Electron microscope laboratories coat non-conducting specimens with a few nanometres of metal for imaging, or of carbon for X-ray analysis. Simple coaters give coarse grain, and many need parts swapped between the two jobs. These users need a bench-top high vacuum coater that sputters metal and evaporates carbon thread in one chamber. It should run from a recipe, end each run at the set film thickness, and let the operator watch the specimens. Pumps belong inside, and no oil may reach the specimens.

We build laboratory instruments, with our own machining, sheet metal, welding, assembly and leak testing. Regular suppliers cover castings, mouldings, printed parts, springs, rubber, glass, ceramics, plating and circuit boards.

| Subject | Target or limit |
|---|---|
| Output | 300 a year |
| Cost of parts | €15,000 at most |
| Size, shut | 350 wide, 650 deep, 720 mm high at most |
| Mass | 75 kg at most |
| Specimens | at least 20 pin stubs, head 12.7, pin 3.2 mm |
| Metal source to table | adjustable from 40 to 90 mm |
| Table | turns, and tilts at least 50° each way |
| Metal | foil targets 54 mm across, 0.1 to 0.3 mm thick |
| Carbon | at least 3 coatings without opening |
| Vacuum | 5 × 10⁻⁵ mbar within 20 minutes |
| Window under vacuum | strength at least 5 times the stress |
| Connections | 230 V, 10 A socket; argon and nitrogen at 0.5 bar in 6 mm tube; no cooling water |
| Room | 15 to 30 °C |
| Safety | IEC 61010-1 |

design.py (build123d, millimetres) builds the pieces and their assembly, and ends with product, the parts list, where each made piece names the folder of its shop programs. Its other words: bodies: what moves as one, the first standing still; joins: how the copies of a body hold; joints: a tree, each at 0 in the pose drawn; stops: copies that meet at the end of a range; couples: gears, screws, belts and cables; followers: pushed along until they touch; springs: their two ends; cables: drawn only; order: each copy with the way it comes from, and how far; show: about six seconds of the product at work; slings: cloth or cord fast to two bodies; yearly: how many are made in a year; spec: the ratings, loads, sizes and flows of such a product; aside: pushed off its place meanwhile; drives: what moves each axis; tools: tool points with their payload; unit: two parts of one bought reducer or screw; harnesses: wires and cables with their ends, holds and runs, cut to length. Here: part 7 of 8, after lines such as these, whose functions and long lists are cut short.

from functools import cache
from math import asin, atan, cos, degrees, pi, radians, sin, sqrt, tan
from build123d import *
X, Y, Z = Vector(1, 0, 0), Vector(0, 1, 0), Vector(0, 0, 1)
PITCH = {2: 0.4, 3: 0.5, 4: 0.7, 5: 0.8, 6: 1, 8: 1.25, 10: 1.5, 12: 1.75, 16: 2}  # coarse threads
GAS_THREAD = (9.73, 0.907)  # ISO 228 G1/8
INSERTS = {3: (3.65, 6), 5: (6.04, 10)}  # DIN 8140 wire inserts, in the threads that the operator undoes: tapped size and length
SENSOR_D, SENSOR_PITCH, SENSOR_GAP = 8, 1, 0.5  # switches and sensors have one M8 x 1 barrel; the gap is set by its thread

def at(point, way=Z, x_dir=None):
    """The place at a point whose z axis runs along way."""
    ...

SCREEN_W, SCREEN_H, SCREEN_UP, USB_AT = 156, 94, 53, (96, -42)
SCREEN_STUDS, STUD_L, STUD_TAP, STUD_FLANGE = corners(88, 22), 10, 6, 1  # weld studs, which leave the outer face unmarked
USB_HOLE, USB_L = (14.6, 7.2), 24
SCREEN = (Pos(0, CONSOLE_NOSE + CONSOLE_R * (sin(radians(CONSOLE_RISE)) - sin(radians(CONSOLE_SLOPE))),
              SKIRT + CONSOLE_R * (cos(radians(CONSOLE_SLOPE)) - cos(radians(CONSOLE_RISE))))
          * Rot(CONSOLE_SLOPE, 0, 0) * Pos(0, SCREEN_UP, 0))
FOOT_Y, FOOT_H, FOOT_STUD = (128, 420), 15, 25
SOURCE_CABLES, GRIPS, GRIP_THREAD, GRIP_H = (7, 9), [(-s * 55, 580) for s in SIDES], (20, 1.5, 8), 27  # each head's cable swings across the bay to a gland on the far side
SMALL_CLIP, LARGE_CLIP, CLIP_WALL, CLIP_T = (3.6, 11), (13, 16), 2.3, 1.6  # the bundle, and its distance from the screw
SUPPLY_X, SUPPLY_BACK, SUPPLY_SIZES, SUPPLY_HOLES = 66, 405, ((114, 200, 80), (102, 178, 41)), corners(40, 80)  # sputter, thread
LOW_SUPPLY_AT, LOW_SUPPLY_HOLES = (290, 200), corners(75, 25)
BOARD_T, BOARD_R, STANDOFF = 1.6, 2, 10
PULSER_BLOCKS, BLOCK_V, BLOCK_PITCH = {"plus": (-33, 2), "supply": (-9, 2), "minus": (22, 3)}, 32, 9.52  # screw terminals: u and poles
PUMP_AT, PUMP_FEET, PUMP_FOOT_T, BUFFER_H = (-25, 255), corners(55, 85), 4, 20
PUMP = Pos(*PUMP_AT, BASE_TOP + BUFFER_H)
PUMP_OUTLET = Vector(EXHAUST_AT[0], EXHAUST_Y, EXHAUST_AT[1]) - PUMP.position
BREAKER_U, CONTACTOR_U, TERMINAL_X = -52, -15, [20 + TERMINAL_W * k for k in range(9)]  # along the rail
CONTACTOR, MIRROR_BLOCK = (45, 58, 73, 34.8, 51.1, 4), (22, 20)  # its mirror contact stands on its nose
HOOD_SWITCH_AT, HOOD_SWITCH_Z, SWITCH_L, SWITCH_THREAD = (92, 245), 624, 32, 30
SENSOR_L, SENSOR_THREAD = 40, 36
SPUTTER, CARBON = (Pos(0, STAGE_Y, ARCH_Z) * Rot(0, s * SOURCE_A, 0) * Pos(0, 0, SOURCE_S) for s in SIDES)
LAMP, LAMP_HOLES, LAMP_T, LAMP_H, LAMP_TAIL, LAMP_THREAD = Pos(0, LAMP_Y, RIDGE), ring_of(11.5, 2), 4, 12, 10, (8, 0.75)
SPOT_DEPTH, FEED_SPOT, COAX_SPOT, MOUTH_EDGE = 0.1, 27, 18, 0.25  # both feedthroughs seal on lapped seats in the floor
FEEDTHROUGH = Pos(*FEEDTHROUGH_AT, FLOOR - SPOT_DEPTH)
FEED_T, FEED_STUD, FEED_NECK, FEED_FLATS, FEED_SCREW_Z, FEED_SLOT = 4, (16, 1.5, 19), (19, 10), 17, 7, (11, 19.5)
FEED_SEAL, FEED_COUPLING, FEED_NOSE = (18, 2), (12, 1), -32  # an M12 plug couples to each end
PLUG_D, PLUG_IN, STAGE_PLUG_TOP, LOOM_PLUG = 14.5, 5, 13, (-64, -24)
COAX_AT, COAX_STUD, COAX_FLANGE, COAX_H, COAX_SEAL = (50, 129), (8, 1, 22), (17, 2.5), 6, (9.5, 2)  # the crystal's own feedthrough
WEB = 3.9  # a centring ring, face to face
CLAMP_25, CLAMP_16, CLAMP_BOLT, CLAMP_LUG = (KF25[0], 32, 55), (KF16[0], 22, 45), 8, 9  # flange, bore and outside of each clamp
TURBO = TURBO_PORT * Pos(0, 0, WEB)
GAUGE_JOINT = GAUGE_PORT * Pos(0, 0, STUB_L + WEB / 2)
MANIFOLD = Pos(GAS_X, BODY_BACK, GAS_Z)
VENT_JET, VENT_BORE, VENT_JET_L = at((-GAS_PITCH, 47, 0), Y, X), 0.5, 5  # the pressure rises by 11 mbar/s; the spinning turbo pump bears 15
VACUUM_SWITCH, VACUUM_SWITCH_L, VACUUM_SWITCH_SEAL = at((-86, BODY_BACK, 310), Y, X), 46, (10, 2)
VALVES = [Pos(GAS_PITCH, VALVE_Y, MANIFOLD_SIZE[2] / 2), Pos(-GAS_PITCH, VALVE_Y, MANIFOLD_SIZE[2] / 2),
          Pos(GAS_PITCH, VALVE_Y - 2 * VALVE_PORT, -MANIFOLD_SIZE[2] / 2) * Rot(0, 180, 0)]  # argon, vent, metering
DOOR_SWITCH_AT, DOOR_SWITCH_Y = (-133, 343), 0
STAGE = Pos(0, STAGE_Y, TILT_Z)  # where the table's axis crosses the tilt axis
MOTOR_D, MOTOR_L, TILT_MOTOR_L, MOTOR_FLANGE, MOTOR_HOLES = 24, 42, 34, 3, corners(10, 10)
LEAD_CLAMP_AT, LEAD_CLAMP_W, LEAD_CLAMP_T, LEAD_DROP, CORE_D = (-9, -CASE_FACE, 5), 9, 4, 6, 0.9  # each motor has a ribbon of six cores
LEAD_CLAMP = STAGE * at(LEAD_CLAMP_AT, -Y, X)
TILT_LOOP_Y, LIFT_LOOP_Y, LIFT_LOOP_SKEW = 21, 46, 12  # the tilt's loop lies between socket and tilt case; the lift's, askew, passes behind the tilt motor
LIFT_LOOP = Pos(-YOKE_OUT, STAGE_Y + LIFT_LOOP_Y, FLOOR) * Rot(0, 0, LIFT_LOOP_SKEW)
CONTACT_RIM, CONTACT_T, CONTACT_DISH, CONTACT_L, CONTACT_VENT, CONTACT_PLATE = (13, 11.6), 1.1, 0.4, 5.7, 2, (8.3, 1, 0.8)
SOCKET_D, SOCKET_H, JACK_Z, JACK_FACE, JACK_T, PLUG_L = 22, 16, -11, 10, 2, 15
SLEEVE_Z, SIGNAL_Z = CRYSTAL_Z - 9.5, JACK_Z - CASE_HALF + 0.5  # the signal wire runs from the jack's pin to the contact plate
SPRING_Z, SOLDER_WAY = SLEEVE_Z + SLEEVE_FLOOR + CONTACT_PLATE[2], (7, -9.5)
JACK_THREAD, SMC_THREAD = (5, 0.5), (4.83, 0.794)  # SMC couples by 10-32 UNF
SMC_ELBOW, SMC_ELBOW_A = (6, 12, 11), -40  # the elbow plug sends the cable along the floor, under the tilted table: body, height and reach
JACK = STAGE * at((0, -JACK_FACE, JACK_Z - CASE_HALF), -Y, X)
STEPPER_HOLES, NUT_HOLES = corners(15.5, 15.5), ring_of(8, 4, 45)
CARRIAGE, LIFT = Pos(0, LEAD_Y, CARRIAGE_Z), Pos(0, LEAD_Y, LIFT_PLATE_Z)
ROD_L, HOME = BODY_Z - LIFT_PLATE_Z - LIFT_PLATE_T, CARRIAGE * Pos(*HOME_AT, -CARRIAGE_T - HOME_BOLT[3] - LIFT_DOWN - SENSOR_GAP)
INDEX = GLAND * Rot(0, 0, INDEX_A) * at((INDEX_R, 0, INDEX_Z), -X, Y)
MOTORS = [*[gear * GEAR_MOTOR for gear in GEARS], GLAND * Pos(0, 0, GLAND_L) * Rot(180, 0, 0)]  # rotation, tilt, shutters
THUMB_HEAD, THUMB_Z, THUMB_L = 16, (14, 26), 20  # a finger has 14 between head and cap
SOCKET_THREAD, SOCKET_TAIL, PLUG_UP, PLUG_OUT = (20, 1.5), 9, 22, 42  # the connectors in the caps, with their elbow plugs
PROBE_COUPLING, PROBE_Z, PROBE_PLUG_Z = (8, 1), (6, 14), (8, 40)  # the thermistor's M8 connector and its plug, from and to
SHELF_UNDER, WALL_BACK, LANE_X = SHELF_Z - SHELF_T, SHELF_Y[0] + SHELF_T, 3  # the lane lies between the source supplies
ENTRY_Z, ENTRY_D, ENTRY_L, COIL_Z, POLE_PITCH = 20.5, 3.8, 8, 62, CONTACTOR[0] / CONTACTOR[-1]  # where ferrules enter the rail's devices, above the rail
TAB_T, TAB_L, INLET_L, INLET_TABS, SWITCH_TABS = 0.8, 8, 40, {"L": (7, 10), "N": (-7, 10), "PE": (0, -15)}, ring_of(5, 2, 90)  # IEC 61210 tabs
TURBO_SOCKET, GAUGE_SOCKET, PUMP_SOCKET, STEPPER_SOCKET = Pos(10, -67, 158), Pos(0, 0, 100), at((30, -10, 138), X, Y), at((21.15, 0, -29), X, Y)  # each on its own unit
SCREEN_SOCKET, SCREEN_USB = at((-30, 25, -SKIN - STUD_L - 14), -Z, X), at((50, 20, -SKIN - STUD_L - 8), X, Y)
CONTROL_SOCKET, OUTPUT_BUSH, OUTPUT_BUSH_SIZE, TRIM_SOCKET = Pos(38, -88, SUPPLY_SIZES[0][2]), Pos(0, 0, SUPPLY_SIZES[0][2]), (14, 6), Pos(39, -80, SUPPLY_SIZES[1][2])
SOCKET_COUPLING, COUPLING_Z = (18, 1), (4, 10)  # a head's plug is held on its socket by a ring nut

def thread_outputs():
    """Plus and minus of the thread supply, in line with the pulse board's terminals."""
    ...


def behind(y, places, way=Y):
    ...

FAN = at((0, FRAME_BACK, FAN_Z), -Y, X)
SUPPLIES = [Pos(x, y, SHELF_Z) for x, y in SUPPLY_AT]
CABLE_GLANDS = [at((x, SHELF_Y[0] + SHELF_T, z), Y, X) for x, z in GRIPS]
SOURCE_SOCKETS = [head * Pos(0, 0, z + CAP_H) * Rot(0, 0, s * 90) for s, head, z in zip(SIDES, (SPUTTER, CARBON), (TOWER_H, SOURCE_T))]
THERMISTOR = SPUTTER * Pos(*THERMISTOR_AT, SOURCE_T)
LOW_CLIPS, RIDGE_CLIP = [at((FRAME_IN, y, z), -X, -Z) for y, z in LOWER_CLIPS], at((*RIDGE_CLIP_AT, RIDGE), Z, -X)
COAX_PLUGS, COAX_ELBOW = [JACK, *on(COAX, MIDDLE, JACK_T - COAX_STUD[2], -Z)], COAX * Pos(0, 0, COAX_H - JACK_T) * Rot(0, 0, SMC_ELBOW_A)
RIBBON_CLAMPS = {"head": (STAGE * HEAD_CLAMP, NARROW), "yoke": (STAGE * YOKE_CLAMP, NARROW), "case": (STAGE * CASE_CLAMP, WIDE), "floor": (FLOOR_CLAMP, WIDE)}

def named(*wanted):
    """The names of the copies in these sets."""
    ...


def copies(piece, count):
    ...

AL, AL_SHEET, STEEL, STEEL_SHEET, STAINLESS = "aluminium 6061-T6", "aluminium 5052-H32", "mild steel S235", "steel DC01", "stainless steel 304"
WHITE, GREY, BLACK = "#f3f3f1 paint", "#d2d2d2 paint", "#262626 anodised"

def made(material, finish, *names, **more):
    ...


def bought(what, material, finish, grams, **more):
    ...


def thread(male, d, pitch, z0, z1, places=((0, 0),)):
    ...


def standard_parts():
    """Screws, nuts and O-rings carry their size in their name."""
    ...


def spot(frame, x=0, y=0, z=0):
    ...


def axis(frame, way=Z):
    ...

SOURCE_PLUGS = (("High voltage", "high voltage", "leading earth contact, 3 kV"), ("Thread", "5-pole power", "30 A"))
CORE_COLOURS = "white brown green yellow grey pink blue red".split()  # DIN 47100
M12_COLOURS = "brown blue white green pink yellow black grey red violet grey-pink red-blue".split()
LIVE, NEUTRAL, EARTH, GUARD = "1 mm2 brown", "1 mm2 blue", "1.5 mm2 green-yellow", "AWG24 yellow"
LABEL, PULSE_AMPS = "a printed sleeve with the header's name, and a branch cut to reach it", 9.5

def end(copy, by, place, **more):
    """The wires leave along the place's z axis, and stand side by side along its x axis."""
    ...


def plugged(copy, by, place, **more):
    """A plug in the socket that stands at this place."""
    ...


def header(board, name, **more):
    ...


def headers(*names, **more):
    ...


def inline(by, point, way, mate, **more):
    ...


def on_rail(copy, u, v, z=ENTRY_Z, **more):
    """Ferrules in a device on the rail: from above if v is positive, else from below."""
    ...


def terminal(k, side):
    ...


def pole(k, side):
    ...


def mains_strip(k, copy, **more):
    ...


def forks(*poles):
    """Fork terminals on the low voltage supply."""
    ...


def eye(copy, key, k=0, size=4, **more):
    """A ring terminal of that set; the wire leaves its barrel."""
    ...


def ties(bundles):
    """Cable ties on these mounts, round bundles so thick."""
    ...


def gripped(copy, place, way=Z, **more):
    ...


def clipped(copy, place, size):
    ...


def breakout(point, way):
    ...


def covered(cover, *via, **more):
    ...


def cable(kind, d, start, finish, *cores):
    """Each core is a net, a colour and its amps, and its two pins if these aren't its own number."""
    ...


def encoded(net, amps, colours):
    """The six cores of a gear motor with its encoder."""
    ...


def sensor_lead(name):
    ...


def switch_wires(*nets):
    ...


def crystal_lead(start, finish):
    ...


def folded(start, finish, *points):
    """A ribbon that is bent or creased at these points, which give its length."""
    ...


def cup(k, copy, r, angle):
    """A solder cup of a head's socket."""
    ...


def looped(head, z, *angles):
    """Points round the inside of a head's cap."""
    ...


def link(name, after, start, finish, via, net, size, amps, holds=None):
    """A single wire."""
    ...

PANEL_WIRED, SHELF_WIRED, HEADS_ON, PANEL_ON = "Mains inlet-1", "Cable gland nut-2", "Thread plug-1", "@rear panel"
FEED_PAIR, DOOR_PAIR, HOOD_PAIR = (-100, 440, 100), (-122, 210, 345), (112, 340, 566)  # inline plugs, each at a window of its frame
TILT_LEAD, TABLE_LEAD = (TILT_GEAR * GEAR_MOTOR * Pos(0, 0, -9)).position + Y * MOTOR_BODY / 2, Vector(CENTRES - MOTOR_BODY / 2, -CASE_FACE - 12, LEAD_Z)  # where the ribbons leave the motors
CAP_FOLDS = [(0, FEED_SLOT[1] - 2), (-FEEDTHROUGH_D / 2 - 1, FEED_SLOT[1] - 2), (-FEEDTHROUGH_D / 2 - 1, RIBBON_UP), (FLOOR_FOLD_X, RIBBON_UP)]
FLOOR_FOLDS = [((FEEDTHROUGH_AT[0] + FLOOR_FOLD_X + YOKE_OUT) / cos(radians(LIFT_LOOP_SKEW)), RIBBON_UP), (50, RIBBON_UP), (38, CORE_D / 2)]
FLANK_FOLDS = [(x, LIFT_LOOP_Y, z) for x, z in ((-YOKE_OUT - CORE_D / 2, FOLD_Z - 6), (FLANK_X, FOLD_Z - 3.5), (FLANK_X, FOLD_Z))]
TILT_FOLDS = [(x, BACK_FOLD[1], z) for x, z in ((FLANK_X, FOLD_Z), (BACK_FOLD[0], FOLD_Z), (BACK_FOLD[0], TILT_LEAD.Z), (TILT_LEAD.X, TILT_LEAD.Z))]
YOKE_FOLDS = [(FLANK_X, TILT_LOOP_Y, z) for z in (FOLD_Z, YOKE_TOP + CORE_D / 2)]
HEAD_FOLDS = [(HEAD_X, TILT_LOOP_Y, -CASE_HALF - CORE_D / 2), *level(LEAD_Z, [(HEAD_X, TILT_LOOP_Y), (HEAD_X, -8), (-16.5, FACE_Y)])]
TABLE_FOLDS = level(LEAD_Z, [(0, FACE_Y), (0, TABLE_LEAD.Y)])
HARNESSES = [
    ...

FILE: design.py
    *[link(f"Contactor link {k}", PANEL_WIRED, terminal(k, -1), pole(5 - k, -1), [8 + 27 * k, [4 - 3 * k, 427, 145 - 8 * k]], net, size, amps)
      for k, (net, size, amps) in enumerate((("L1", LIVE, 1.6), ("L1", LIVE, 0.9), ("N", NEUTRAL, 1.6), ("N", NEUTRAL, 0.9)), 1)],
    # Its tails go up through the shelf as the panel is pushed home, and are screwed on from above, before the deck goes on.
    # The hood's earth passes the deck's grommet, is bolted on while the hood stands on its rear edge, and lies along the hinges' axis.
    {"name": "Mains loom", "after": PANEL_WIRED,
     "ends": {**{f"t{k}": terminal(k, 1) for k in (2, 3, 5, 6, 7, 8, 9)}, "poles": on_rail("Contactor-1", CONTACTOR_U, CONTACTOR[1] / 2, pitch=POLE_PITCH),
              "sputter": mains_strip(0, "Sputter supply-1", after=PANEL_ON), "thread": mains_strip(1, "Thread supply-1", after=PANEL_ON),
              "feed": inline("Mini-Fit 3", FEED_PAIR, Z, "Low voltage feed.plug", after=PANEL_ON),
              "chamber": eye("Chamber-1", "chamber eye", after=named("chamber eye")[0]), "hood": eye("Hood earth stud-1", "hood eye", after=named("hood eye")[0])},
     "holds": {**ties({"rail right": 9.2, "duct foot": 8.8, "duct head": 8.8, "rail left": 5.7, "feed plug": 5.7, "bond": 3, "ramp": 3, "thread mains": 5.7, "earth riser": 3.6, "hood earth": 3.6}),
               "fork": breakout((-48, 444, 242), X)},
     "runs": [*[[f"t{k}", 40 + 4 * k, "rail right"] for k in (2, 3, 5, 6, 7, 8, 9)], ["rail right", 43.5, "fork"], ["poles", 44, "fork"], ["fork", 37, "duct foot"],
              {"via": ["duct foot", 130, [-70, 440, 305], [-70, 440, 355], "duct head"], "in": "Wiring duct-1"}, ["duct head", 80, [-68, 434, 442], "sputter"],
              ["duct head", 105, [-45, 433, 442], "thread mains", 80, "thread"],
              covered("sleeve", "duct head", 145, [-92, 433, 442], "earth riser", 122, [-92, 432, 602], "hood earth", 170, [0, 395, 615], "hood"),
              ["fork", 68, "rail left", 65, "feed plug", 40, "feed"], ["fork", 108, [-105, 438, 262], "bond", 89, "ramp", 145, "chamber"]],
     "wires": [["L1", "t2.1", "feed.1", LIVE, 1.8], ["N", "t3.1", "feed.3", NEUTRAL, 1.8], ["PE", "t6.1", "feed.2", "AWG16 green-yellow", 0],
               ["SPUTTER_L", "poles.3", "sputter.1", LIVE, 0.9], ["SPUTTER_N", "poles.1", "sputter.2", NEUTRAL, 0.9], ["PE", "t7.1", "sputter.3", EARTH, 0],
               ["THREAD_L", "poles.4", "thread.1", LIVE, 1.6], ["THREAD_N", "poles.2", "thread.2", NEUTRAL, 1.6], ["PE", "t8.1", "thread.3", EARTH, 0],
               ["PE", "t5.1", "chamber.1", EARTH, 0.15], ["PE", "t9.1", "hood.1", "1.5 mm2 flex green-yellow", 0]]},
    # Sleeved wherever it is near the mains. Its three plugs are reached through the right frame's windows, once the panel is home.
    {"name": "Panel loom", "after": PANEL_WIRED,
     "ends": {**headers("fan", "contactor", "mirror", after=PANEL_ON), "blower": end("Fan frame-1", "lead", FAN * at((46, -30, 8), X, Z)),
              "coil": on_rail("Contactor-1", CONTACTOR_U, CONTACTOR[3] / 2, COIL_Z, pitch=POLE_PITCH),
              "contact": on_rail("Contactor-1", CONTACTOR_U, CONTACTOR[3] / 2, CONTACTOR[2] + MIRROR_BLOCK[1] / 2, pitch=POLE_PITCH)},
     "holds": {**ties({"fan side": 5.2}), "nose": breakout((5, 378, 218), X), "board": breakout((88, 436, 335), Z)},
     "runs": [covered("sleeve", "coil", 40, "nose"), covered("sleeve", "contact", 42, "nose"),
              covered("sleeve", "nose", 130, [58, 402, 212], [68, 438, 230], "fan side"), covered("twisted", "blower", 58, [56, 447, 245], "fan side"),
              covered("sleeve", "fan side", 105, [100, 445, 290], "board"), ["board", 30, "fan"], ["board", 38, "mirror"], ["board", 62, "contactor"]],
     "wires": [["+24V", "fan.1", "blower.1", "AWG22 red", 0.13], ["FAN_LOW", "fan.2", "blower.2", "AWG22 black", 0.13],
               ["CONTACTOR_24V", "contactor.1", "coil.1", "AWG22 orange", 0.13], ["CONTACTOR_LOW", "contactor.2", "coil.2", "AWG22 grey", 0.13],
               ["+24V", "mirror.1", "contact.1", "AWG22 red", 0.01], ["MIRROR_24V", "mirror.2", "contact.2", "AWG22 yellow", 0.01]]},
    # The chassis takes its supply wires while it is still open.
    {"name": "Low voltage feed", "after": named("low supply")[-1],
     "ends": {"plug": inline("Mini-Fit 3", FEED_PAIR, -Z, "Mains loom.feed", after=PANEL_ON), "supply": forks("L", "N", "PE")}, "holds": ties({"feed": 5.7}),
     "runs": [["supply", 51, "feed"], covered("sleeve", "feed", 125, [-115, 428, 60], "plug")],
     "wires": [["L1", "plug.1", "supply.L", LIVE, 1.8], ["N", "plug.3", "supply.N", NEUTRAL, 1.8], ["PE", "plug.2", "supply.PE", "AWG16 green-yellow", 0]]},
    {"name": "Power loom", "after": named("right bridge")[-1],
     "ends": {**headers("power", "backing"), "supply": forks("-", "+"), "pump": plugged("Diaphragm pump-1", "Micro-Fit 3", PUMP * PUMP_SOCKET)},
     "holds": ties({"bridge right": 8, "bridge left": 8}),
     "runs": [covered("braid", "supply", 150, [-102, 418, 222], [-86, 378, 240], [-70, 338, 242], "bridge left", 107, "bridge right", 140, [88, 355, 236], [74, 405, 252], "power"),
              covered("twisted", "backing", 150, [70, 400, 272], [88, 352, 246], "bridge right", 145, [35, 300, 234], [55, 262, 200], "pump")],  # the last loop lets the pump shake
     "wires": [["VIN", "supply.+", "power.1", "2.5 mm2 red", 9.7], ["GND", "supply.-", "power.2", "2.5 mm2 black", 9.7],
               ["BACKING_24V", "backing.1", "pump.1", "AWG20 red", 2.7], ["GND", "backing.2", "pump.2", "AWG20 black", 2.7], ["BACKING_RUN", "backing.3", "pump.3", "AWG20 white", 0.01]]},
    {"name": "Turbo cable", "after": HEADS_ON,  # turned contacts in the D-sub, whose shell takes the screen
     "ends": {**headers("turbo"), "drive": plugged("Turbo pump foot-1", "D-sub 15", TURBO * TURBO_SOCKET, amps=7.5, mm2=0.82)},
     "runs": [["turbo", 145, [45, 412, 335], "drive"]],
     "cables": [cable("2x2x0.75 screened twisted pair cable", 6.5, "turbo", "drive", ("TURBO_24V", "red", 4.6, 1, 1), ("GND", "black", 4.6, 2, 15),
                      ("TURBO_B", "green 0.25 mm2", 0.03, 3, 14), ("TURBO_A", "yellow 0.25 mm2", 0.03, 4, 13))]},
    # The shelf is wired on the bench. Each head's cable is threaded through its gland before it gets its plug.
    {"name": "Thread feed", "after": SHELF_WIRED,
     "ends": {"board": header("Pulse", "supply"), "supply": end("Thread supply-1", "ferrule", SUPPLIES[1] * Pos(sum(map(Vector, thread_outputs()), Vector()) / 2), pitch=BLOCK_PITCH)},
     "runs": [["supply", 115, [79, 228, 520], [79, 213, 553], "board"]],
     "wires": [["GND", "supply.1", "board.1", "4 mm2 black", PULSE_AMPS], ["VIN", "supply.2", "board.2", "4 mm2 red", PULSE_AMPS]]},
    {"name": "Trim lead", "after": SHELF_WIRED, "ends": {"board": header("Pulse", "trim"), "supply": plugged("Thread supply-1", "JST XH 2", SUPPLIES[1] * TRIM_SOCKET)},
     "runs": [covered("twisted", "board", 50, "supply")], "wires": [["GND", "board.1", "supply.1", "AWG24 black", 0.01], ["TRIM", "board.2", "supply.2", "AWG24 white", 0.01]]},
    {"name": "High voltage cable", "after": SHELF_WIRED,
     "ends": {"supply": end("Sputter supply-1", "lead", SUPPLIES[0] * OUTPUT_BUSH * Pos(0, 0, OUTPUT_BUSH_SIZE[1])),
              "head": end("High voltage connector-1", "M17 2", SOURCE_SOCKETS[0] * at((0, PLUG_OUT, PLUG_UP), Y, X), drawn="High voltage plug-1", after="High voltage plug-1", fitted_in_place=True)},
     "holds": {"gland": gripped("High voltage cable gland-1", CABLE_GLANDS[0] * Pos(0, 0, GRIP_H - 5))},
     "runs": [["supply", 205, [-10, 300, 582], "gland", 205, [27, 106, 587], "head"]],
     "cables": [cable("1x0.5 screened high voltage cable, 5 kV, red", SOURCE_CABLES[0], "supply", "head", ("CATHODE", "white", 0.15), ("PE", "screen", 0.15))]},
    {"name": "Thread cable", "after": SHELF_WIRED,
     "ends": {"even": header("Pulse", "plus"), "odd": header("Pulse", "minus"), "cores": {"by": "strip", "at": spot(CABLE_GLANDS[1], z=GRIP_H + 12), "along": list(Y)},
              "head": end("Thread connector-1", "M23 5", SOURCE_SOCKETS[1] * at((0, PLUG_OUT, PLUG_UP), Y, X), drawn="Thread plug-1", after="Thread plug-1", amps=30)},
     "holds": {"gland": gripped("Thread cable gland-1", CABLE_GLANDS[1] * Pos(0, 0, GRIP_H - 5)), **ties({"spans": 8.8, "plus": 6.1})},
     "runs": [["head", 205, [-2, 84, 578], [-37, 115, 578], "gland", 17, "cores"], covered("braid", "cores", 115, [-34, 243, 570], [-15, 212, 556], "spans"), ["spans", 50, "odd"], ["spans", 69.5, "plus", 40, "even"]],
     "cables": [cable("5x1.5 silicone cable", SOURCE_CABLES[1], "head", "cores", *[(f"ELECTRODE_{k}", "black", PULSE_AMPS) for k in range(1, 6)])],
     "wires": [[f"ELECTRODE_{k}", f"cores.{k}", pin, "1.5 mm2 silicone black", PULSE_AMPS] for k, pin in enumerate(("odd.3", "even.2", "odd.2", "even.1", "odd.1"), 1)]},
    # The looms from the controller are laid once chamber and heads are in, with the rear and both sides open.
    {"name": "Source control", "after": HEADS_ON,
     "ends": {**headers("sputter", "thread"), "pulser": header("Pulse", "controller"), "supply": plugged("Sputter supply-1", "pluggable 3.81 4", SUPPLIES[0] * CONTROL_SOCKET)},
     "holds": ties({"control": 8.8, "lane": 8.8, "set value": 3.7}),
     "runs": [["sputter", 68, "control"], ["thread", 69, "control"], ["control", 145, [15, 370, 428], [LANE_X, 335, 442], "lane", 102, "pulser"], ["lane", 135, [-2, 205, 455], "set value", 85, [-20, 198, 562], "supply"]],
     "cables": [cable("4x0.14 cable", 3.7, "sputter", "supply", *zip(("GND", "SPUTTER_10V", "SPUTTER_MONITOR", "SPUTTER_RUN"), CORE_COLOURS, [0.01] * 4)),
                cable("8x0.14 cable", 5.1, "thread", "pulser", *zip(("GND", "THREAD_10V>SET", "THREAD_MONITOR>MONITOR", *[f"ELECTRODE_{k}_LINE" for k in range(1, 6)]), CORE_COLOURS, [0.01] * 8))]},
    {"name": "Gas loom", "after": HEADS_ON,
     "ends": {**headers("argon", "vent", "metering", "lamp", "thermistor"), "light": end("Chamber lamp-1", "lead", LAMP * Pos(0, 0, LAMP_H + LAMP_TAIL)),
              **{f"{name} valve": end(copy, "lead", MANIFOLD * valve * at((0, 4, 35.5), Y, X))
                 for name, copy, valve in zip(("argon", "vent", "metering"), (*copies("Solenoid valve", 2), "Metering valve-1"), VALVES)},
              "probe": end("Thermistor-1", "M8 3", THERMISTOR * Pos(0, 0, PROBE_PLUG_Z[1]), drawn="Thermistor plug-1")},
     "holds": {**ties({"gas": 7.3, "bay": 7.2, "post": 7.2, "wall right": 7.2, "wall middle": 7.2}), "ridge": clipped("Small cable clip-1", RIDGE_CLIP, SMALL_CLIP)},
     "runs": [*[covered("twisted", name, near, "gas", far, f"{name} valve") for name, near, far in (("argon", 62, 98), ("vent", 67, 116), ("metering", 72, 122))], ["lamp", 90, "gas"], ["thermistor", 95, "gas"],
              covered("braid", "gas", 85, "bay", 79, "post", 59, "wall right", 46, "wall middle"), ["wall middle", 63, "ridge", 128, [0, 70, 505], [0, 38, 522], "light"],
              ["wall middle", 150, [-30, 160, 525], [-58, 128, 545], "probe"]],
     "wires": [[net, f"{name}.{pin}", f"{name} valve.{pin}", f"AWG22 {colour}", amps] for name, amps in (("argon", 0.17), ("vent", 0.17), ("metering", 0.1))
               for pin, net, colour in ((1, "+24V", "red"), (2, f"{name.upper()}_LOW", "black"))],
     "cables": [cable("2x0.34 cable", SMALL_CLIP[0], "lamp", "light", ("+24V", "brown", 0.04), ("LAMP_LOW", "blue", 0.04)),
                cable("2x0.14 PUR cable", 3, "thermistor", "probe", ("HEAT", "brown", 0.001, 1, 1), ("GND", "blue", 0.001, 2, 3))]},
    {"name": "Sensor loom", "after": HEADS_ON,
     "ends": {**headers("guards", "vacuum", "index", "gauge", "shutter"), "index sensor": end("Index sensor-1", "lead", INDEX * at((0, 0, -SENSOR_L), -Z, X)),
              "motor": end("Shutter motor-1", "lead", MOTORS[2] * at((0, 0, -MOTOR_L), -Z, X)), "gauge head": plugged("Vacuum gauge-1", "D-sub 9", GAUGE_JOINT * Pos(0, 0, WEB / 2) * GAUGE_SOCKET),
              "switch": end("Vacuum switch-1", "spade 4.8", VACUUM_SWITCH * at((0, 0, VACUUM_SWITCH_L), Z, Y), pitch=2 * SWITCH_TABS[0][1]),
              "door": inline("Micro-Fit 2x2", DOOR_PAIR, Y, "Door switch lead.plug"), "hood": inline("Micro-Fit 2x2", HOOD_PAIR, Y, "Hood switch lead.plug", after="@deck")},
     "holds": {**ties({"corner": 4.9, "cross start": 10.4, "cross right": 10.4, "cross middle": 9, "cross left": 7.4, "gland": 4, "gauge side": 5, "left": 4.5, "riser": 4, "top": 4}), "fork": breakout((102, 424, 402), Z)},
     "runs": [["guards", 40, "fork"], ["vacuum", 80, "corner"], covered("braid", "fork", 65, "corner", 69, "cross start"),
              covered("braid", "fork", 90, [100, 432, 442], "riser", 122, [128, 432, 560], "top", 55, "hood"),
              ["index", 68, [97, 338, 418], "cross start"], ["gauge", 145, [88, 338, 362], [99, 340, 405], "cross start"], ["shutter", 150, [95, 330, 325], [103, 330, 405], "cross start"],
              ["cross start", 64, "cross right", 85, "motor"], ["cross right", 78, "cross middle", 64, "cross left", 70, "left"], ["cross middle", 56, "gland", 54, "index sensor"],
              ["cross left", 94, "gauge side", 132, [-100, 400, 396], "gauge head"], covered("braid", "left", 75, "door"), covered("twisted", "left", 122, [-112, 262, 335], "switch")],
     "wires": [["FEED_A", "guards.1", "hood.1", GUARD, 0.01], ["LINK_A", "hood.2", "door.1", GUARD, 0.01], ["GUARD_A", "door.2", "guards.2", GUARD, 0.01],
               ["GUARD_B", "guards.3", "hood.3", "AWG24 orange", 0.01], ["LINK_B", "hood.4", "door.3", "AWG24 orange", 0.01], ["GND", "door.4", "guards.4", "AWG24 orange", 0.01],
               ["SPUTTER_LINE", "vacuum.1", "switch.1", "AWG22 violet", 0.01], ["SPUTTER_RUN", "vacuum.2", "switch.2", "AWG22 white", 0.01]],
     "cables": [sensor_lead("index"), cable("6x0.14 cable", 4.4, "shutter", "motor", *encoded("SHUTTER", 0.19, CORE_COLOURS)),
                cable("3x0.34 screened cable", 4.8, "gauge", "gauge head", ("+24V", "brown", 0.08, 1, 3), ("GND", "white", 0.08, 2, 4), ("GAUGE_10V", "green", 0.001, 3, 5))]},
    {"name": "Door switch lead", "after": HEADS_ON,
     "ends": {"plug": inline("Micro-Fit 2x2", DOOR_PAIR, -Y, "Sensor loom.door"), "switch": end("Interlock switch-1", "lead", *behind(DOOR_SWITCH_Y + SWITCH_L, [DOOR_SWITCH_AT]))},
     "holds": ties({"door": 3.7}), "runs": [covered("sleeve", "switch", 150, [-131, 43, 328], [-130, 75, 312], "door", 45, "plug")], "wires": switch_wires("LINK_A", "GUARD_A", "LINK_B", "GND")},
    {"name": "Hood switch lead", "after": named("lower switch nut")[0],
     "ends": {"plug": inline("Micro-Fit 2x2", HOOD_PAIR, -Y, "Sensor loom.hood", after="@deck"), "switch": end("Interlock switch-2", "lead", at((*HOOD_SWITCH_AT, HOOD_SWITCH_Z - SWITCH_L), -Z))},
     "holds": ties({"hood switch": 3.7}), "runs": [covered("sleeve", "switch", 62, [92, 260, 575], "hood switch", 62, "plug")], "wires": switch_wires("FEED_A", "LINK_A", "GUARD_B", "LINK_B")},
    {"name": "Lower loom", "after": HEADS_ON,
     "ends": {**headers("stage", "lift", "home", "oscillator", "screen"), "counter": header("Oscillator", "controller"),
              "feedthrough": end("Feedthrough body-1", "M12 12", FEEDTHROUGH * at((0, 0, LOOM_PLUG[0]), -Z, X), drawn="Loom plug-1", amps=1.5),
              "stepper": plugged("Lift motor-1", "JST PH 6", LIFT * STEPPER_SOCKET), "home sensor": end("Home sensor-1", "lead", HOME * at((0, 0, -SENSOR_L), -Z, X)),
              "computer": plugged("Touch screen-1", "pluggable 3.81 5", SCREEN * SCREEN_SOCKET)},
     "holds": {**{f"clip {k}": clipped(f"Large cable clip-{k}", place, LARGE_CLIP) for k, place in enumerate(LOW_CLIPS, 1)}, **ties({"nose": 10, "toe": 5.6})},
     "runs": [["stage", 225, [82, 362, 262], [105, 375, 205], "clip 1"], ["lift", 125, [92, 362, 225], "clip 1"], ["home", 115, "clip 1"], ["oscillator", 130, "clip 1"], ["screen", 165, "clip 1"],
              covered("ties", "clip 1", 95, "clip 2"), ["clip 2", 104, "counter"], ["clip 2", 172, [75, 140, 150], "feedthrough"], ["clip 2", 122, "nose", 120, "stepper"], ["nose", 149, [50, 85, 72], "home sensor"],
              ["clip 2", 147, [122, 165, 120], "toe", 235, [60, 50, 45], "computer"]],  # the console stands off while it is plugged
     "cables": [cable("12x0.14 screened cable", 6, "stage", "feedthrough", *encoded("TABLE", 0.32, M12_COLOURS[:6]), *encoded("TILT", 0.12, M12_COLOURS[6:])), sensor_lead("home"),
                cable("2x2x0.22 twisted pair cable", 4.6, "lift", "stepper", ("LIFT_A_1", "black", 1.3, 1, 1), ("LIFT_A_2", "green", 1.3, 2, 3), ("LIFT_B_1", "red", 1.3, 3, 4), ("LIFT_B_2", "blue", 1.3, 4, 6)),
                cable("3x0.22 screened PTFE cable", 3.4, "oscillator", "counter", ("+24V", "red", 0.02), ("GND", "black", 0.02), ("COUNT_5V>COUNT", "white", 0.01)),
                cable("2x2x0.34 screened twisted pair cable", 5.6, "screen", "computer", ("+24V", "brown", 0.33), ("GND", "white", 0.33), ("SCREEN_B", "green", 0.03), ("SCREEN_A", "yellow", 0.03), ("GND", "screen", 0))]},
    {"name": "Crystal cable", "after": HEADS_ON,  # SMB at the board; the plugs at the feedthrough and on the stage are SMC, the small kin of SMA
     "ends": {"board": header("Oscillator", "crystal", by="SMB"), "feedthrough": end("Coaxial feedthrough-1", "SMA", COAX_PLUGS[1] * Pos(0, 0, PLUG_L), drawn="Coaxial plug-2")},
     "runs": [["feedthrough", 90, "board"]], "cables": [crystal_lead("feedthrough", "board")]},
    {"name": "USB lead", "after": "USB socket-1",
     "ends": {"socket": end("USB socket-1", "lead", SCREEN * at((*USB_AT, -USB_L), -Z, X)), "computer": end("Touch screen-1", "USB-A", SCREEN * SCREEN_USB)},
     "runs": [["socket", 110, [105, -25, 45], "computer"]], "cables": [{"kind": "USB cable", "d": 3.5, "from": "socket", "to": "computer", "amps": 0.5}]},
    # Under each head's cap the socket's tails lie in loops, which let the cap stand off while they are bolted on.
    link("Cathode tail", named("cathode eye")[0], eye("Cathode stem-1", "cathode eye"), cup(0, "High voltage connector-1", 0, 0), [90, *looped(SPUTTER, 61, 20, 70, 120)], "CATHODE", "0.5 mm2 silicone white, 5 kV", 0.15),
    link("Head earth", named("head eye")[0], eye("Sputter flange-1", "head eye"), cup(0, "High voltage connector-1", 7, 300), [90, *looped(SPUTTER, 46, 180, 220), *looped(SPUTTER, 55, 270)],
         "PE", "1 mm2 silicone green-yellow", 0.15),
    *[link(f"Electrode tail {k}", named("electrode eyes")[-1], eye(f"Electrode-{k}", "electrode eyes", k - 1, 6), cup(1, "Thread connector-1", 6, a + 130), [75, *looped(CARBON, 52, a + 40, a + 90)],
           f"ELECTRODE_{k}", "1.5 mm2 silicone white", PULSE_AMPS) for k, a in enumerate((-108, -36, 180, 36, 108), 1)],
    # In the vacuum all is PTFE, and held by metal. The ribbons roll in one loop for the tilt and in one for the lift, and lie folded flat between these.
    {"name": "Stage ribbons", "after": named("spindle cover")[-1],
     "ends": {"plug": end("Feedthrough body-1", "M12 12", FEEDTHROUGH * at((0, 0, STAGE_PLUG_TOP), Z, Y), drawn="Stage plug-1", after="Stage plug-1"),
              "table": end("Rotation motor-1", "lead", STAGE * at(TABLE_LEAD, -X, Z)),
              "tilt": end("Tilt motor-1", "lead", STAGE * at(TILT_LEAD, Y, Z), after=named("tilt cover")[-1])},
     "holds": {"front": gripped("Lead clamp-1", LEAD_CLAMP * Pos(0, -LEAD_DROP, CORE_D / 2), X, row=list(Z)),
               **{name: gripped(named(f"{name} clamp")[0], place * Pos(0, -drop, CORE_D / 2), X, row=axis(place, Y), after=named(f"{name} clamp")[0]) for name, (place, (drop, _)) in RIBBON_CLAMPS.items()}},
     "runs": [folded("plug", "floor", *[spot(FEEDTHROUGH, x, 0, z + SPOT_DEPTH) for x, z in CAP_FOLDS], *[spot(LIFT_LOOP, x, 0, z) for x, z in FLOOR_FOLDS]),
              covered("bonded", "floor", 122, *[spot(LIFT_LOOP, x, 0, z) for x, z in ((-25, 2), (-38, 12), (-25, 22))], "case"),
              folded("case", "tilt", *[spot(STAGE, *point) for point in FLANK_FOLDS + TILT_FOLDS]), folded("case", "yoke", *[spot(STAGE, *point) for point in FLANK_FOLDS + YOKE_FOLDS]),
              covered("bonded", "yoke", 88, *[spot(STAGE, x, TILT_LOOP_Y, z) for x, z in ((10, -33.5), (26, -24), (14, -14))], "head"),
              folded("head", "front", *[spot(STAGE, *point) for point in HEAD_FOLDS]), folded("front", "table", *[spot(STAGE, *point) for point in TABLE_FOLDS])],
     "wires": [[net, f"plug.{first + pin}", f"{name}.{pin}", f"AWG26 PTFE flex {colour}", amps]
               for name, first, load in (("table", 0, 0.32), ("tilt", 6, 0.12)) for pin, (net, colour, amps) in enumerate(encoded(name.upper(), load, ["orange"] * 6), 1)]},
    {"name": "Crystal lead", "after": "Coaxial elbow plug-1",
     "ends": {"feedthrough": end("Coaxial feedthrough-1", "SMA", COAX_ELBOW * at((SMC_ELBOW[2], 0, SMC_ELBOW[1]), X, Y), drawn="Coaxial elbow plug-1"),
              "jack": end("Coaxial jack-1", "SMA", JACK * Pos(0, 0, PLUG_L), drawn="Coaxial plug-1")},
     "runs": [["feedthrough", 211, [76, 100, 266], [70, 45, 266], [35, 12, 280], "jack"]], "cables": [crystal_lead("feedthrough", "jack")]},
    link("Crystal wire", "Contact plate-1", end("Contact plate-1", "solder", STAGE * at((0, 0, SPRING_Z - CONTACT_PLATE[2]), -Z)), end("Coaxial jack-1", "solder", STAGE * Pos(0, 0, SIGNAL_Z)),
         [55], "CRYSTAL", "AWG28 PTFE white", 0.001),
]

product = {
    "name": "High vacuum sputter and carbon coater",
    "yearly": 300,
    "pieces": {
        **made(STEEL, "zinc steel", "Base plate", "Left frame", "Right frame", "Saddle", "Console floor"),
        **made(STEEL_SHEET, "zinc steel", "Supply shelf", "Rear panel", "Deck", "Cable bridge"),
        **made(STEEL_SHEET, GREY, "Left side panel", "Right side panel"),
        **made(AL_SHEET, WHITE, "Front panel", "Left cheek", "Right cheek", "Cover lug", "Toe lug", "Port cover", "Hood skin", "Left hood cheek", "Right hood cheek",
               "Hood rib", "Hood bar", "Console skin", "Left console cheek", "Right console cheek"),
        **made(AL, WHITE, "Console bar"),
        **made(AL_SHEET, "aluminium", "Backing plate"),
        **made(AL, BLACK, "Door frame", "Hinge block", "Hinge leaf", "Latch lever", "Latch post", "Signal socket"),
        **made("borosilicate glass 3.3", "clear", "Light guide"),

        **made(AL, "aluminium", "Chamber", "Port blank", "Hinge post", "Gauge stub", "Gas manifold", "Ram guide", "Lift carriage", "Lift plate",
               "Stage yoke", "Tilt case", "Tilt cover", "Spindle case", "Spindle cover", "Table", "Shutter bracket", "Shutter knob", "Shutter finger",
               "Carbon flange", "Source cap", "Lamp holder"),
        **made(AL, "nickel", "Sputter flange"),
        **made(STAINLESS, "stainless", "Liner", "Roof liner", "Pump baffle", "Catch bolt", "Ram", "Guide rod", "Trunnion", "Spindle", "Worm", "Shutter hub",
               "Left shutter", "Right shutter", "Hook sleeve", "Shutter shaft", "Target ring", "Dark space shield", "Thread clamp", "Rear liner", "Feedthrough cap"),
        **made(STAINLESS, "stainless", "Shutter spring", "Crystal spring", "Crystal cap"),
        **made("bronze CuSn12", "bronze", "Ram bush", "Worm wheel", "Shutter gland", "Crystal holder", "Lead clamp", "Narrow ribbon clamp", "Wide ribbon clamp"),
        **made("bronze CuAl10", "bronze", "Shutter pivot"),  # runs dry in the stainless hub without galling
        **made("copper OFHC", "copper", "Cathode stem", "Cathode cup", "Electrode"),
        **made(STEEL, "nickel", "Pole plate"),
        **made("PEEK", "#c4b295 plastic", "Cathode bush", "Electrode bush"),
        **made("ceramic AlN", "#b9b6ae ceramic", "Cathode insulator"),
        **made("bronze CuSn12", "gold", "Crystal contact", "Contact plate"),
        **made("PTFE", "white plastic", "Crystal sleeve"),
        **made("FR4", "green", "Controller board", "Oscillator board", "Pulse board"),
        **made("PET", "white plastic", "Door cushion"),
        **made(STAINLESS, "stainless", "Crystal retainer", "Shadow shield"),
        **standard_parts(),
        "Earth stud": {"bought": "ISO7380 M4x16"},
        "Cover screw": {"bought": "ISO4762 M3x8", "finish": "blackened steel"},
        "Lead clamp screw": {"bought": "ISO4762 M3x8", "material": STAINLESS, "finish": "blackened steel"},
        "Hinge pin": bought("hardened dowel pin 5 m6 x 30, steel, ISO 8734", "hardened steel, 60 HRC", "ground steel", 4.6),
        "Latch stop pin": bought("hardened dowel pin 3 m6 x 10, steel, ISO 8734", "hardened steel, 60 HRC", "ground steel", 0.55),
        "Shutter stop pin": bought("grooved pin with neck 4 x 20, DIN 1469 C", STAINLESS, "stainless", 1.9),
        "Post pin": {"bought": "ISO2338 4x16", "material": STAINLESS, "finish": "stainless"},
        "Finger pin": {"bought": "ISO2338 4x12", "material": STAINLESS, "finish": "stainless"},
        **{name: {"bought": "ISO2338 3x8", "material": STAINLESS, "finish": "stainless"} for name in ("Tilt stop pin", "Ram pin")},
        "Bayonet pin": {"bought": "ISO2338 2x5", "material": STAINLESS, "finish": "stainless"},
        "Cathode washer": {"bought": "ISO7089 M12", "material": STAINLESS, "finish": "stainless"},
        "Disc spring": bought("disc spring 25 x 12.2 x 1.5 to DIN 2093, free height 2.05, 1830 N as fitted", "spring steel", "blackened steel", 4.4),
        "Electrode disc spring": bought("disc spring 12.5 x 6.2 x 0.7 to DIN 2093, free height 1, 660 N as fitted", "spring steel", "blackened steel", 0.5),
        "Interlock magnet": {"bought": "MAGNET 6x5"},
        **{f"Bearing {ring} ring": {"bought": "BEARING 6800", "material": "stainless steel 440C", "finish": "stainless"} for ring in ("inner", "outer")},  # with fluorinated grease
        "Standoff": bought("hexagon standoff M3 x 10, tapped through", "brass", "nickel", 1.6, threads=thread(False, 3, 0.5, 0, STANDOFF)),
        **{f"Wire insert M{size}": bought(f"wire thread insert M{size} x {length}, DIN 8140, silver plated against galling", STAINLESS, "silver", round(0.006 * (outer ** 2 - size ** 2) * length, 2),
                                          threads=thread(True, outer, PITCH[size], 0, -length) + thread(False, size, PITCH[size], 0, -length)) for size, (outer, length) in INSERTS.items()},
        "Thumb screw": bought("knurled thumb screw M5 x 20, head 16 on a long collar, with hexagon socket", STAINLESS, "stainless", 29, threads=thread(True, 5, 0.8, 0, -THUMB_L)),
        "Liner screw": bought("knurled thumb screw M4 x 8, with collar, head 16 x 9.5, vented", STAINLESS, "stainless", 8, threads=thread(True, 4, 0.7, 0, -8)),
        "Thread clamp screw": bought("pan head screw M3 x 8, six-lobe socket T10, vented", STAINLESS, "stainless", 0.7, threads=thread(True, 3, PITCH[3], 0, -8)),
        "Latch pivot": bought("shoulder screw 5 x 6, M4, 12.9", "alloy steel 12.9", "blackened steel", 3.4, threads=thread(True, 4, 0.7, -2, -8)),
        "Toothed lock washer": bought("toothed lock washer 4.3 x 8 x 0.5", STAINLESS, "stainless", 0.12),
        "Spring lock washer": bought("spring lock washer M6, DIN 127 B, 6.1 x 11.8 x 1.6", "zinc steel", "zinc steel", 0.85),
        "Latch washer": {"bought": "DIN137 M5", "finish": "blackened steel"},
        "Wave washer": bought("wave spring washer 21.6 x 17.8 x 0.3, stainless, free height 2.06, 30 N as fitted", "stainless spring steel 301", "stainless", 0.3),
        "Lug shim": bought("peelable laminated shim washer 4.3 x 9, up to 3 thick", STAINLESS, "stainless", 0.6),
        "Hinge washer": bought("PTFE thrust washer 5 x 10 x 0.5", "PTFE", "black plastic", 0.06),
        "Baffle spacer": bought("spacer sleeve 3.2 x 6 x 10", STAINLESS, "stainless", 1.6),
        "Shield spacer": bought("spacer sleeve 3.2 x 6 x 8", STAINLESS, "stainless", 1.3),
        "Liner spacer": bought("spacer sleeve 3.2 x 6 x 5", STAINLESS, "stainless", 0.8),
        "Light guide washer": bought("PTFE washer 8.5 x 10 x 0.5", "PTFE", "white plastic", 0.03),
        "Signal tube": bought("PTFE insulating sleeve 1 x 2.9, 55 long", "PTFE", "white plastic", 0.7),
        "Carriage bush": bought("sintered bush 10 x 14 x 10", "sintered bronze", "bronze", 5),
        "Foot": bought("levelling foot M8 x 25, rubber base 40", "zinc steel", "black rubber", 43, threads=thread(True, 8, 1.25, FOOT_H, FOOT_H + FOOT_STUD)),
        "Pump mount": bought("anti-vibration mount 20 x 20, M6 x 6 stud and tapped hole", "zinc steel", "black rubber", 18,
                             threads=thread(True, 6, 1, 0, -6) + thread(False, 6, 1, BUFFER_H, BUFFER_H - 7)),
        "Deck grommet": bought("push-in rubber grommet for a 16 hole in 1.5 sheet, 9 bore", "rubber EPDM", "black rubber", 1.5),
        **{f"{name} cable gland": bought(f"cable gland M20 x 1.5 with strain relief, for cables of {grips}", "PA6", "light grey plastic", 12, threads=thread(True, *GRIP_THREAD[:2], 0, -GRIP_THREAD[2]))
           for name, grips in (("High voltage", "5 to 9"), ("Thread", "7 to 13"))},
        "Cable gland nut": bought("lock nut M20 x 1.5 for a cable gland, hexagon 26, 6 thick", "PA6-GF30", "light grey plastic", 2, threads=thread(False, *GRIP_THREAD[:2], 0, 6)),
        "Oval grommet": bought("oval rubber grommet for a 90 x 18 slot", "rubber EPDM", "black rubber", 4),
        "Small cable clip": bought("cushioned cable clamp for a cable of 3.6, screw hole 5.3", "zinc steel", "black rubber", 4.2),
        "Large cable clip": bought("cushioned cable clamp for a bundle of 13, screw hole 5.3", "zinc steel", "black rubber", 7.6),
        "Tie mount": bought("self-clinching cable tie mount for a hole of 8 x 4.8, sheet from 1.5, ties to 3.6 wide", "sintered steel", "zinc steel", 1.8),
        **{f"Ring terminal M{size}": bought(f"crimp ring terminal M{size}, bent at a right angle", "copper, tinned", "tin", grams) for size, grams in ((4, 0.7), (6, 1.5))},
        **{name: bought("weld stud M4 x 10, ISO 13918 PT, aluminium", AL_SHEET, "aluminium", 0.4, threads=thread(True, 4, 0.7, 2, STUD_L)) for name in ("Hood earth stud", "Strap stud", "Actuator stud")},
        "Check strap": bought("polyester webbing strap 12 x 1, with two eyelets 254 apart", "polyester webbing", "black fabric", 3),
        "Screen stud": bought("tapped weld stud 5 x 10, M3, ISO 13918 IT, aluminium", AL_SHEET, "aluminium", 0.4, threads=thread(False, 3, 0.5, STUD_L, STUD_L - STUD_TAP)),
        "Hood rest": bought("rubber edge trim 10 x 4.5 for 1.5 sheet, 210 long", "rubber EPDM", "black rubber", 8),
        **{f"Hood hinge {part}": bought("torque hinge 60 x 60, left, 3 N m, for M6", *entry)
           for part, *entry in (("base", "zinc die-cast", "black paint", 101.4), ("flap", "zinc die-cast", "black paint", 83), ("pin", "stainless steel 303", "stainless", 23.4))},
        "Door glass": bought("toughened safety glass pane 255 x 246 x 15 to EN 12150, ground to 0.1, with a clear splinter film outside", "toughened glass", "clear", 2350),
        "Door seal": bought("FKM O-ring 220 x 5, 60 Shore A", "rubber FKM", "black rubber", 25),
        "Specimen stub": bought("specimen pin stub 25, pin 3.2", "aluminium", "aluminium", 4, prop=True),
        "Crystal": bought("quartz monitor crystal 14, 6 MHz", "quartz glass", "gold", 0.1),
        "Target": {"bought": "platinum foil sputter target 54 x 0.2", "material": "platinum", "finish": "silver"},
        "Ring magnet": bought("NdFeB N42SH ring magnet 45 x 35 x 10, north to the target", "neodymium", "nickel", 47),
        "Centre magnet": bought("NdFeB N42SH disc magnet 15 x 10, south to the target", "neodymium", "nickel", 13),
        "Turbo pump case": bought("turbomolecular pump with 24 V 110 W motor, 70 l/s, inlet ISO-K63, backing KF16", STAINLESS, "stainless", 927),
        "Turbo pump foot": bought("turbomolecular pump with 24 V 110 W motor, 70 l/s, inlet ISO-K63, backing KF16", "aluminium with motor and electronics", "aluminium", 1320),
        "Turbo pump rotor": bought("turbomolecular pump with 24 V 110 W motor, 70 l/s, inlet ISO-K63, backing KF16", "aluminium", "aluminium", 360),
        **{f"Centring {part} {size}": bought(f"{size} centring ring in 304 with its FKM seal", material, finish, grams * share)
           for size, grams in (("ISO63", 48), ("KF25", 12), ("KF16", 7))
           for part, material, finish, share in (("ring", STAINLESS, "stainless", 0.75), ("seal", "rubber FKM", "black rubber", 0.25))},
        "Outer ring ISO63": bought("ISO63 outer ring for a centring ring", "aluminium", "aluminium", 9),
        "Splinter screen": bought("splinter screen for an inlet of 63, with sprung rim", STAINLESS, "stainless", 6),
        "Claw": bought("wall claw for an ISO-K63 flange, for M8", "aluminium", "aluminium", 17),
        "Claw bolt": {"bought": "ISO4017 M8x35"},
        "Home bolt": {"bought": "ISO4017 M5x8"},
        **{f"Clamp {size} {half} half": bought(f"hinged clamping ring {size}", "aluminium", "aluminium", grams, threads=threads)
           for size, x, grams in (("KF25", CLAMP_25[2] / 2 + CLAMP_BOLT, 30), ("KF16", CLAMP_16[2] / 2 + CLAMP_BOLT, 25))
           for half, threads in (("bolt", [{"male": True, "d": 5, "pitch": 0.8, "from": [x, -5, 0], "to": [x, -23, 0]}]), ("nut", []))},
        "Wing nut": bought("wing nut M5 of a clamping ring", "zinc steel", "zinc steel", 6, threads=thread(False, 5, 0.8, 0, 7)),
        "Vacuum gauge": bought("vacuum gauge KF25, wide range, cold cathode, 24 V 2 W", STAINLESS, "grey paint", 604),
        "Foreline elbow": bought("KF16 elbow with 10 mm hose nozzle", STAINLESS, "stainless", 90),
        "Foreline hose": bought("rubber vacuum hose 10 x 16, 166 long", "rubber NBR", "#a33a24 rubber", 24),
        "Hose clip": bought("worm-drive hose clip 12 to 20", STAINLESS, "stainless", 5),
        "Diaphragm pump": bought("three-stage diaphragm vacuum pump, 0.8 m3/h, 2 mbar, 24 V 64 W", "aluminium", "#4a5058 paint", 4100,
                                 threads=[{"male": False, "d": GAS_THREAD[0], "pitch": GAS_THREAD[1], "from": list(PUMP_OUTLET), "to": list(PUMP_OUTLET - 8 * Y)}]),
        "Solenoid valve": bought("2/2 solenoid valve for a manifold, closed at rest, FKM seat, 24 V 4 W, with leads", STAINLESS, "black paint", 70),
        "Metering valve": bought("proportional solenoid valve for a manifold, 0 to 50 sccm, FKM seat, 24 V 2.5 W, with leads", STAINLESS, "black paint", 70),
        "Relief valve": bought("vacuum-tight relief valve G1/8 with FKM seals, opens at 35 mbar", STAINLESS, "stainless", 22, threads=thread(True, *GAS_THREAD, 0, -7)),
        "Vent jet": bought("screw-in orifice M4, bore 0.5, with hexagon socket", STAINLESS, "stainless", 1.3, threads=thread(True, 4, PITCH[4], 0, -VENT_JET_L)),
        "Vacuum switch": bought("vacuum switch G1/8 with stainless diaphragm and gold contacts, closes below 100 mbar, 24 V 0.1 A", STAINLESS, "stainless", 90, threads=thread(True, *GAS_THREAD, 0, -8)),
        "Gas fitting": bought("push-in pneumatic fitting G1/8, 6 mm tube, straight, 10 bar", "brass", "nickel", 14, threads=thread(True, *GAS_THREAD, 0, -6)),
        "Exhaust elbow": bought("push-in pneumatic fitting G1/8, 6 mm tube, swivel elbow, 10 bar", "brass", "nickel", 26, threads=thread(True, *GAS_THREAD, 0, -6)),
        "Bulkhead union": bought("push-in bulkhead union M12 x 1, 6 mm tube", "brass", "nickel", 22, threads=thread(True, 12, 1, 0, -18)),
        "Panel nut": bought("thin panel nut M12x1, hexagon 17, 4 thick, brass", "brass", "nickel", 5, threads=thread(False, 12, 1, 0, 4)),
        "Gas hose": bought("polyurethane hose 4 x 6, 606 long", "rubber PU", "blue plastic", 11),
        "Exhaust hose": bought("polyurethane hose 4 x 6, 387 long", "rubber PU", "black plastic", 7),
        "Feedthrough body": bought("hermetic 12-pole feedthrough M16 x 1.5, glass-sealed, M12 coupling at both ends, 30 V 1.5 A", STAINLESS, "stainless", 50,
                                   threads=thread(True, *FEED_STUD[:2], 0, -FEED_STUD[2]) + thread(True, *FEED_COUPLING, -FEED_STUD[2], FEED_NOSE)
                                   + thread(False, *FEED_COUPLING, FEED_NECK[1], FEED_NECK[1] - PLUG_IN - 1)),
        "Stage plug": bought("12-pole vacuum plug M12, PEEK insert, crimp contacts", STAINLESS, "stainless", 5, threads=thread(True, *FEED_COUPLING, FEED_NECK[1], FEED_NECK[1] - PLUG_IN)),
        "Loom plug": bought("12-pole cable plug M12, straight, moulded on", "TPU", "black plastic", 14, threads=thread(False, *FEED_COUPLING, LOOM_PLUG[1], FEED_NOSE - 0.6)),
        "Coaxial feedthrough": bought("hermetic SMC coaxial feedthrough M8 x 1, screen on its body", STAINLESS, "stainless", 14,
                                      threads=thread(True, *COAX_STUD[:2], 0, -COAX_STUD[2]) + thread(True, *SMC_THREAD, COAX_H, COAX_H + 4)
                                      + thread(True, *SMC_THREAD, -COAX_STUD[2], -COAX_STUD[2] - 4)),
        "Coaxial jack": bought("SMC coaxial jack, screw-in M5 x 0.5", STAINLESS, "stainless", 1.8, threads=thread(True, *JACK_THREAD, 0, -5) + thread(True, *SMC_THREAD, JACK_T, JACK_T + 4)),
        "Coaxial elbow plug": bought("SMC coaxial plug, right angle, crimped", STAINLESS, "stainless", 3.5, threads=thread(False, *SMC_THREAD, JACK_T, JACK_T + 4.6)),
        "Coaxial plug": bought("SMC coaxial plug, straight, crimped", STAINLESS, "stainless", 2, threads=thread(False, *SMC_THREAD, JACK_T, JACK_T + 4.6)),
        "Chamber lamp": bought("screw-in LED lamp M8 x 0.75, white, 24 V 1 W, with lead", "brass", "nickel", 7, threads=thread(True, *LAMP_THREAD, 0, -10)),
        "Rotation motor": bought("canned vacuum gear motor 24 mm with encoder and PTFE ribbon, 24 V 4 W, 900 rpm, 0.02 N m", STAINLESS, "stainless", 88),
        "Rotation motor shaft": bought("canned vacuum gear motor 24 mm with encoder and PTFE ribbon, 24 V 4 W, 900 rpm, 0.02 N m", STAINLESS, "stainless", 3),
        "Tilt motor": bought("canned vacuum gear motor 24 mm with encoder and PTFE ribbon, 24 V 1.5 W, 150 rpm, 0.02 N m", STAINLESS, "stainless", 72),
        "Tilt motor shaft": bought("canned vacuum gear motor 24 mm with encoder and PTFE ribbon, 24 V 1.5 W, 150 rpm, 0.02 N m", STAINLESS, "stainless", 3),
        "Shutter motor": bought("planetary gear motor 24 mm with encoder and lead, 24 V 3 W, 30 rpm, 0.4 N m", "steel", "black paint", 85),
        "Shutter motor shaft": bought("planetary gear motor 24 mm with encoder and lead, 24 V 3 W, 30 rpm, 0.4 N m", "steel", "stainless", 3),
        "Lift motor": bought("NEMA 17 stepper motor 24 V 1.3 A with lead screw Tr8 x 2 x 100 and nut", "laminated steel", "black paint", 214,
                             threads=thread(False, 3, 0.5, 0, -4.5, STEPPER_HOLES)),
        "Lift screw": bought("NEMA 17 stepper motor 24 V 1.3 A with lead screw Tr8 x 2 x 100 and nut", STAINLESS, "stainless", 35),
        "Lift nut": bought("NEMA 17 stepper motor 24 V 1.3 A with lead screw Tr8 x 2 x 100 and nut", "brass", "brass", 14),
        **{name: bought("inductive sensor M8, 24 V, with lead", STAINLESS, "stainless", 12, threads=thread(True, SENSOR_D, SENSOR_PITCH, 0, -SENSOR_THREAD)) for name in ("Home sensor", "Index sensor")},
        "Thermistor": bought("screw-in NTC thermistor probe M4 x 6, 10 kilohm, with M8 connector", STAINLESS, "stainless", 7,
                             threads=thread(True, 4, 0.7, 0, -6) + thread(True, *PROBE_COUPLING, *PROBE_Z)),
        "Thermistor plug": bought("3-pole cable plug M8, straight, moulded on", "TPU", "black plastic", 5, threads=thread(False, *PROBE_COUPLING, PROBE_PLUG_Z[0], PROBE_Z[1] + 0.6)),
        "Interlock switch": bought("magnetic safety switch M8 with two contacts, 24 V 0.5 A, sure to close within 5 mm, with leads", STAINLESS, "stainless", 12,
                                   threads=thread(True, SENSOR_D, SENSOR_PITCH, 0, -SWITCH_THREAD)),
        "Hood actuator": bought("actuator for a magnetic safety switch, 36 x 13 x 5, magnet moulded in, for two M4", "PBT-GF30", "black plastic", 3),
        **{f"{name} connector": bought(f"{kind} socket M20 with solder cups, {rating}", "brass", "nickel", 35,
                                       threads=thread(True, *SOCKET_THREAD, 0, -SOCKET_TAIL) + thread(True, *SOCKET_COUPLING, 3, COUPLING_Z[1])) for name, kind, rating in SOURCE_PLUGS},
        **{f"{name} plug": bought(f"{kind} elbow plug with ring nut and cable gland, {rating}", "brass", "nickel", 75,
                                  threads=thread(False, *SOCKET_COUPLING, COUPLING_Z[0], COUPLING_Z[1] + 0.6)) for name, kind, rating in SOURCE_PLUGS},
        "Sputter supply": bought("high voltage module, 230 V in, 1000 V 150 mA out, with enable input and bleeder", "aluminium", "aluminium", 2000, threads=thread(False, 4, 0.7, 0, 8, SUPPLY_HOLES)),
        "Thread supply": bought("enclosed power supply, 230 V in, 32 V 33 A out, set from 12 V by a trim input, 178 x 102 x 41", "aluminium", "aluminium", 1200,
                                threads=thread(False, 4, 0.7, 0, 8, SUPPLY_HOLES)),
        "Low voltage supply": bought("enclosed power supply 24 V 350 W, 14.6 A, 215 x 115 x 30", "aluminium", "aluminium", 760, threads=thread(False, 4, 0.7, 0, 4, LOW_SUPPLY_HOLES)),
        "Fan frame": bought("fan 92 x 25 with brushless motor, 24 V 3 W, 87 m3/h", "PBT-GF30", "black plastic", 50),
        "Fan rotor": bought("fan 92 x 25 with brushless motor, 24 V 3 W, 87 m3/h", "PBT-GF30", "dark grey plastic", 34),
        "Mains inlet": bought("IEC C14 filter inlet with two-pole switch and fuse, 10 A, snap-in", "PA6", "black plastic", 70),
        "Mains rocker": bought("IEC C14 filter inlet with two-pole switch and fuse, 10 A, snap-in", "PC", "black plastic", 1.5),
        "Mounting rail": bought("DIN rail 35 x 7.5, 170 long", "zinc steel", "zinc steel", 60),
        "Circuit breaker": bought("circuit breaker 1-pole C6 230 V", "PA6-GF30 V0", "light grey plastic", 67),
        "Contactor": bought("rail contactor 4 x 9 A 230 V with mirror contact block, coil 24 V 3 W", "PA6-GF30 V0", "light grey plastic", 150),
        "Rail terminal": bought("feed-through terminal 2.5 mm2 for a 35 rail", "PA6-GF30 V0", "light grey plastic", 7),
        "Earth terminal": bought("earth terminal 2.5 mm2 for a 35 rail, bonded to the rail", "PA6-GF30 V0", "green plastic", 10),
        "Terminal bridge": bought("plug-in bridge for two terminals, pitch 5.2", "copper, tinned", "red plastic", 1.5),
        "Rail end stop": bought("end stop for a 35 rail", "PA6-GF30 V0", "dark grey plastic", 8),
        **{name: bought("slotted wiring duct 25 x 40 with lid, 90 long", "PVC", "grey plastic", grams) for name, grams in (("Wiring duct", 15), ("Duct lid", 6))},
        "Touch screen": bought("open-frame touch screen computer 7 inch, 24 V 8 W", "glass", "#e4e4f6 plastic", 380),
        "USB socket": bought("USB type A panel socket, snap-in, with lead", "PA6", "black plastic", 8),
    },
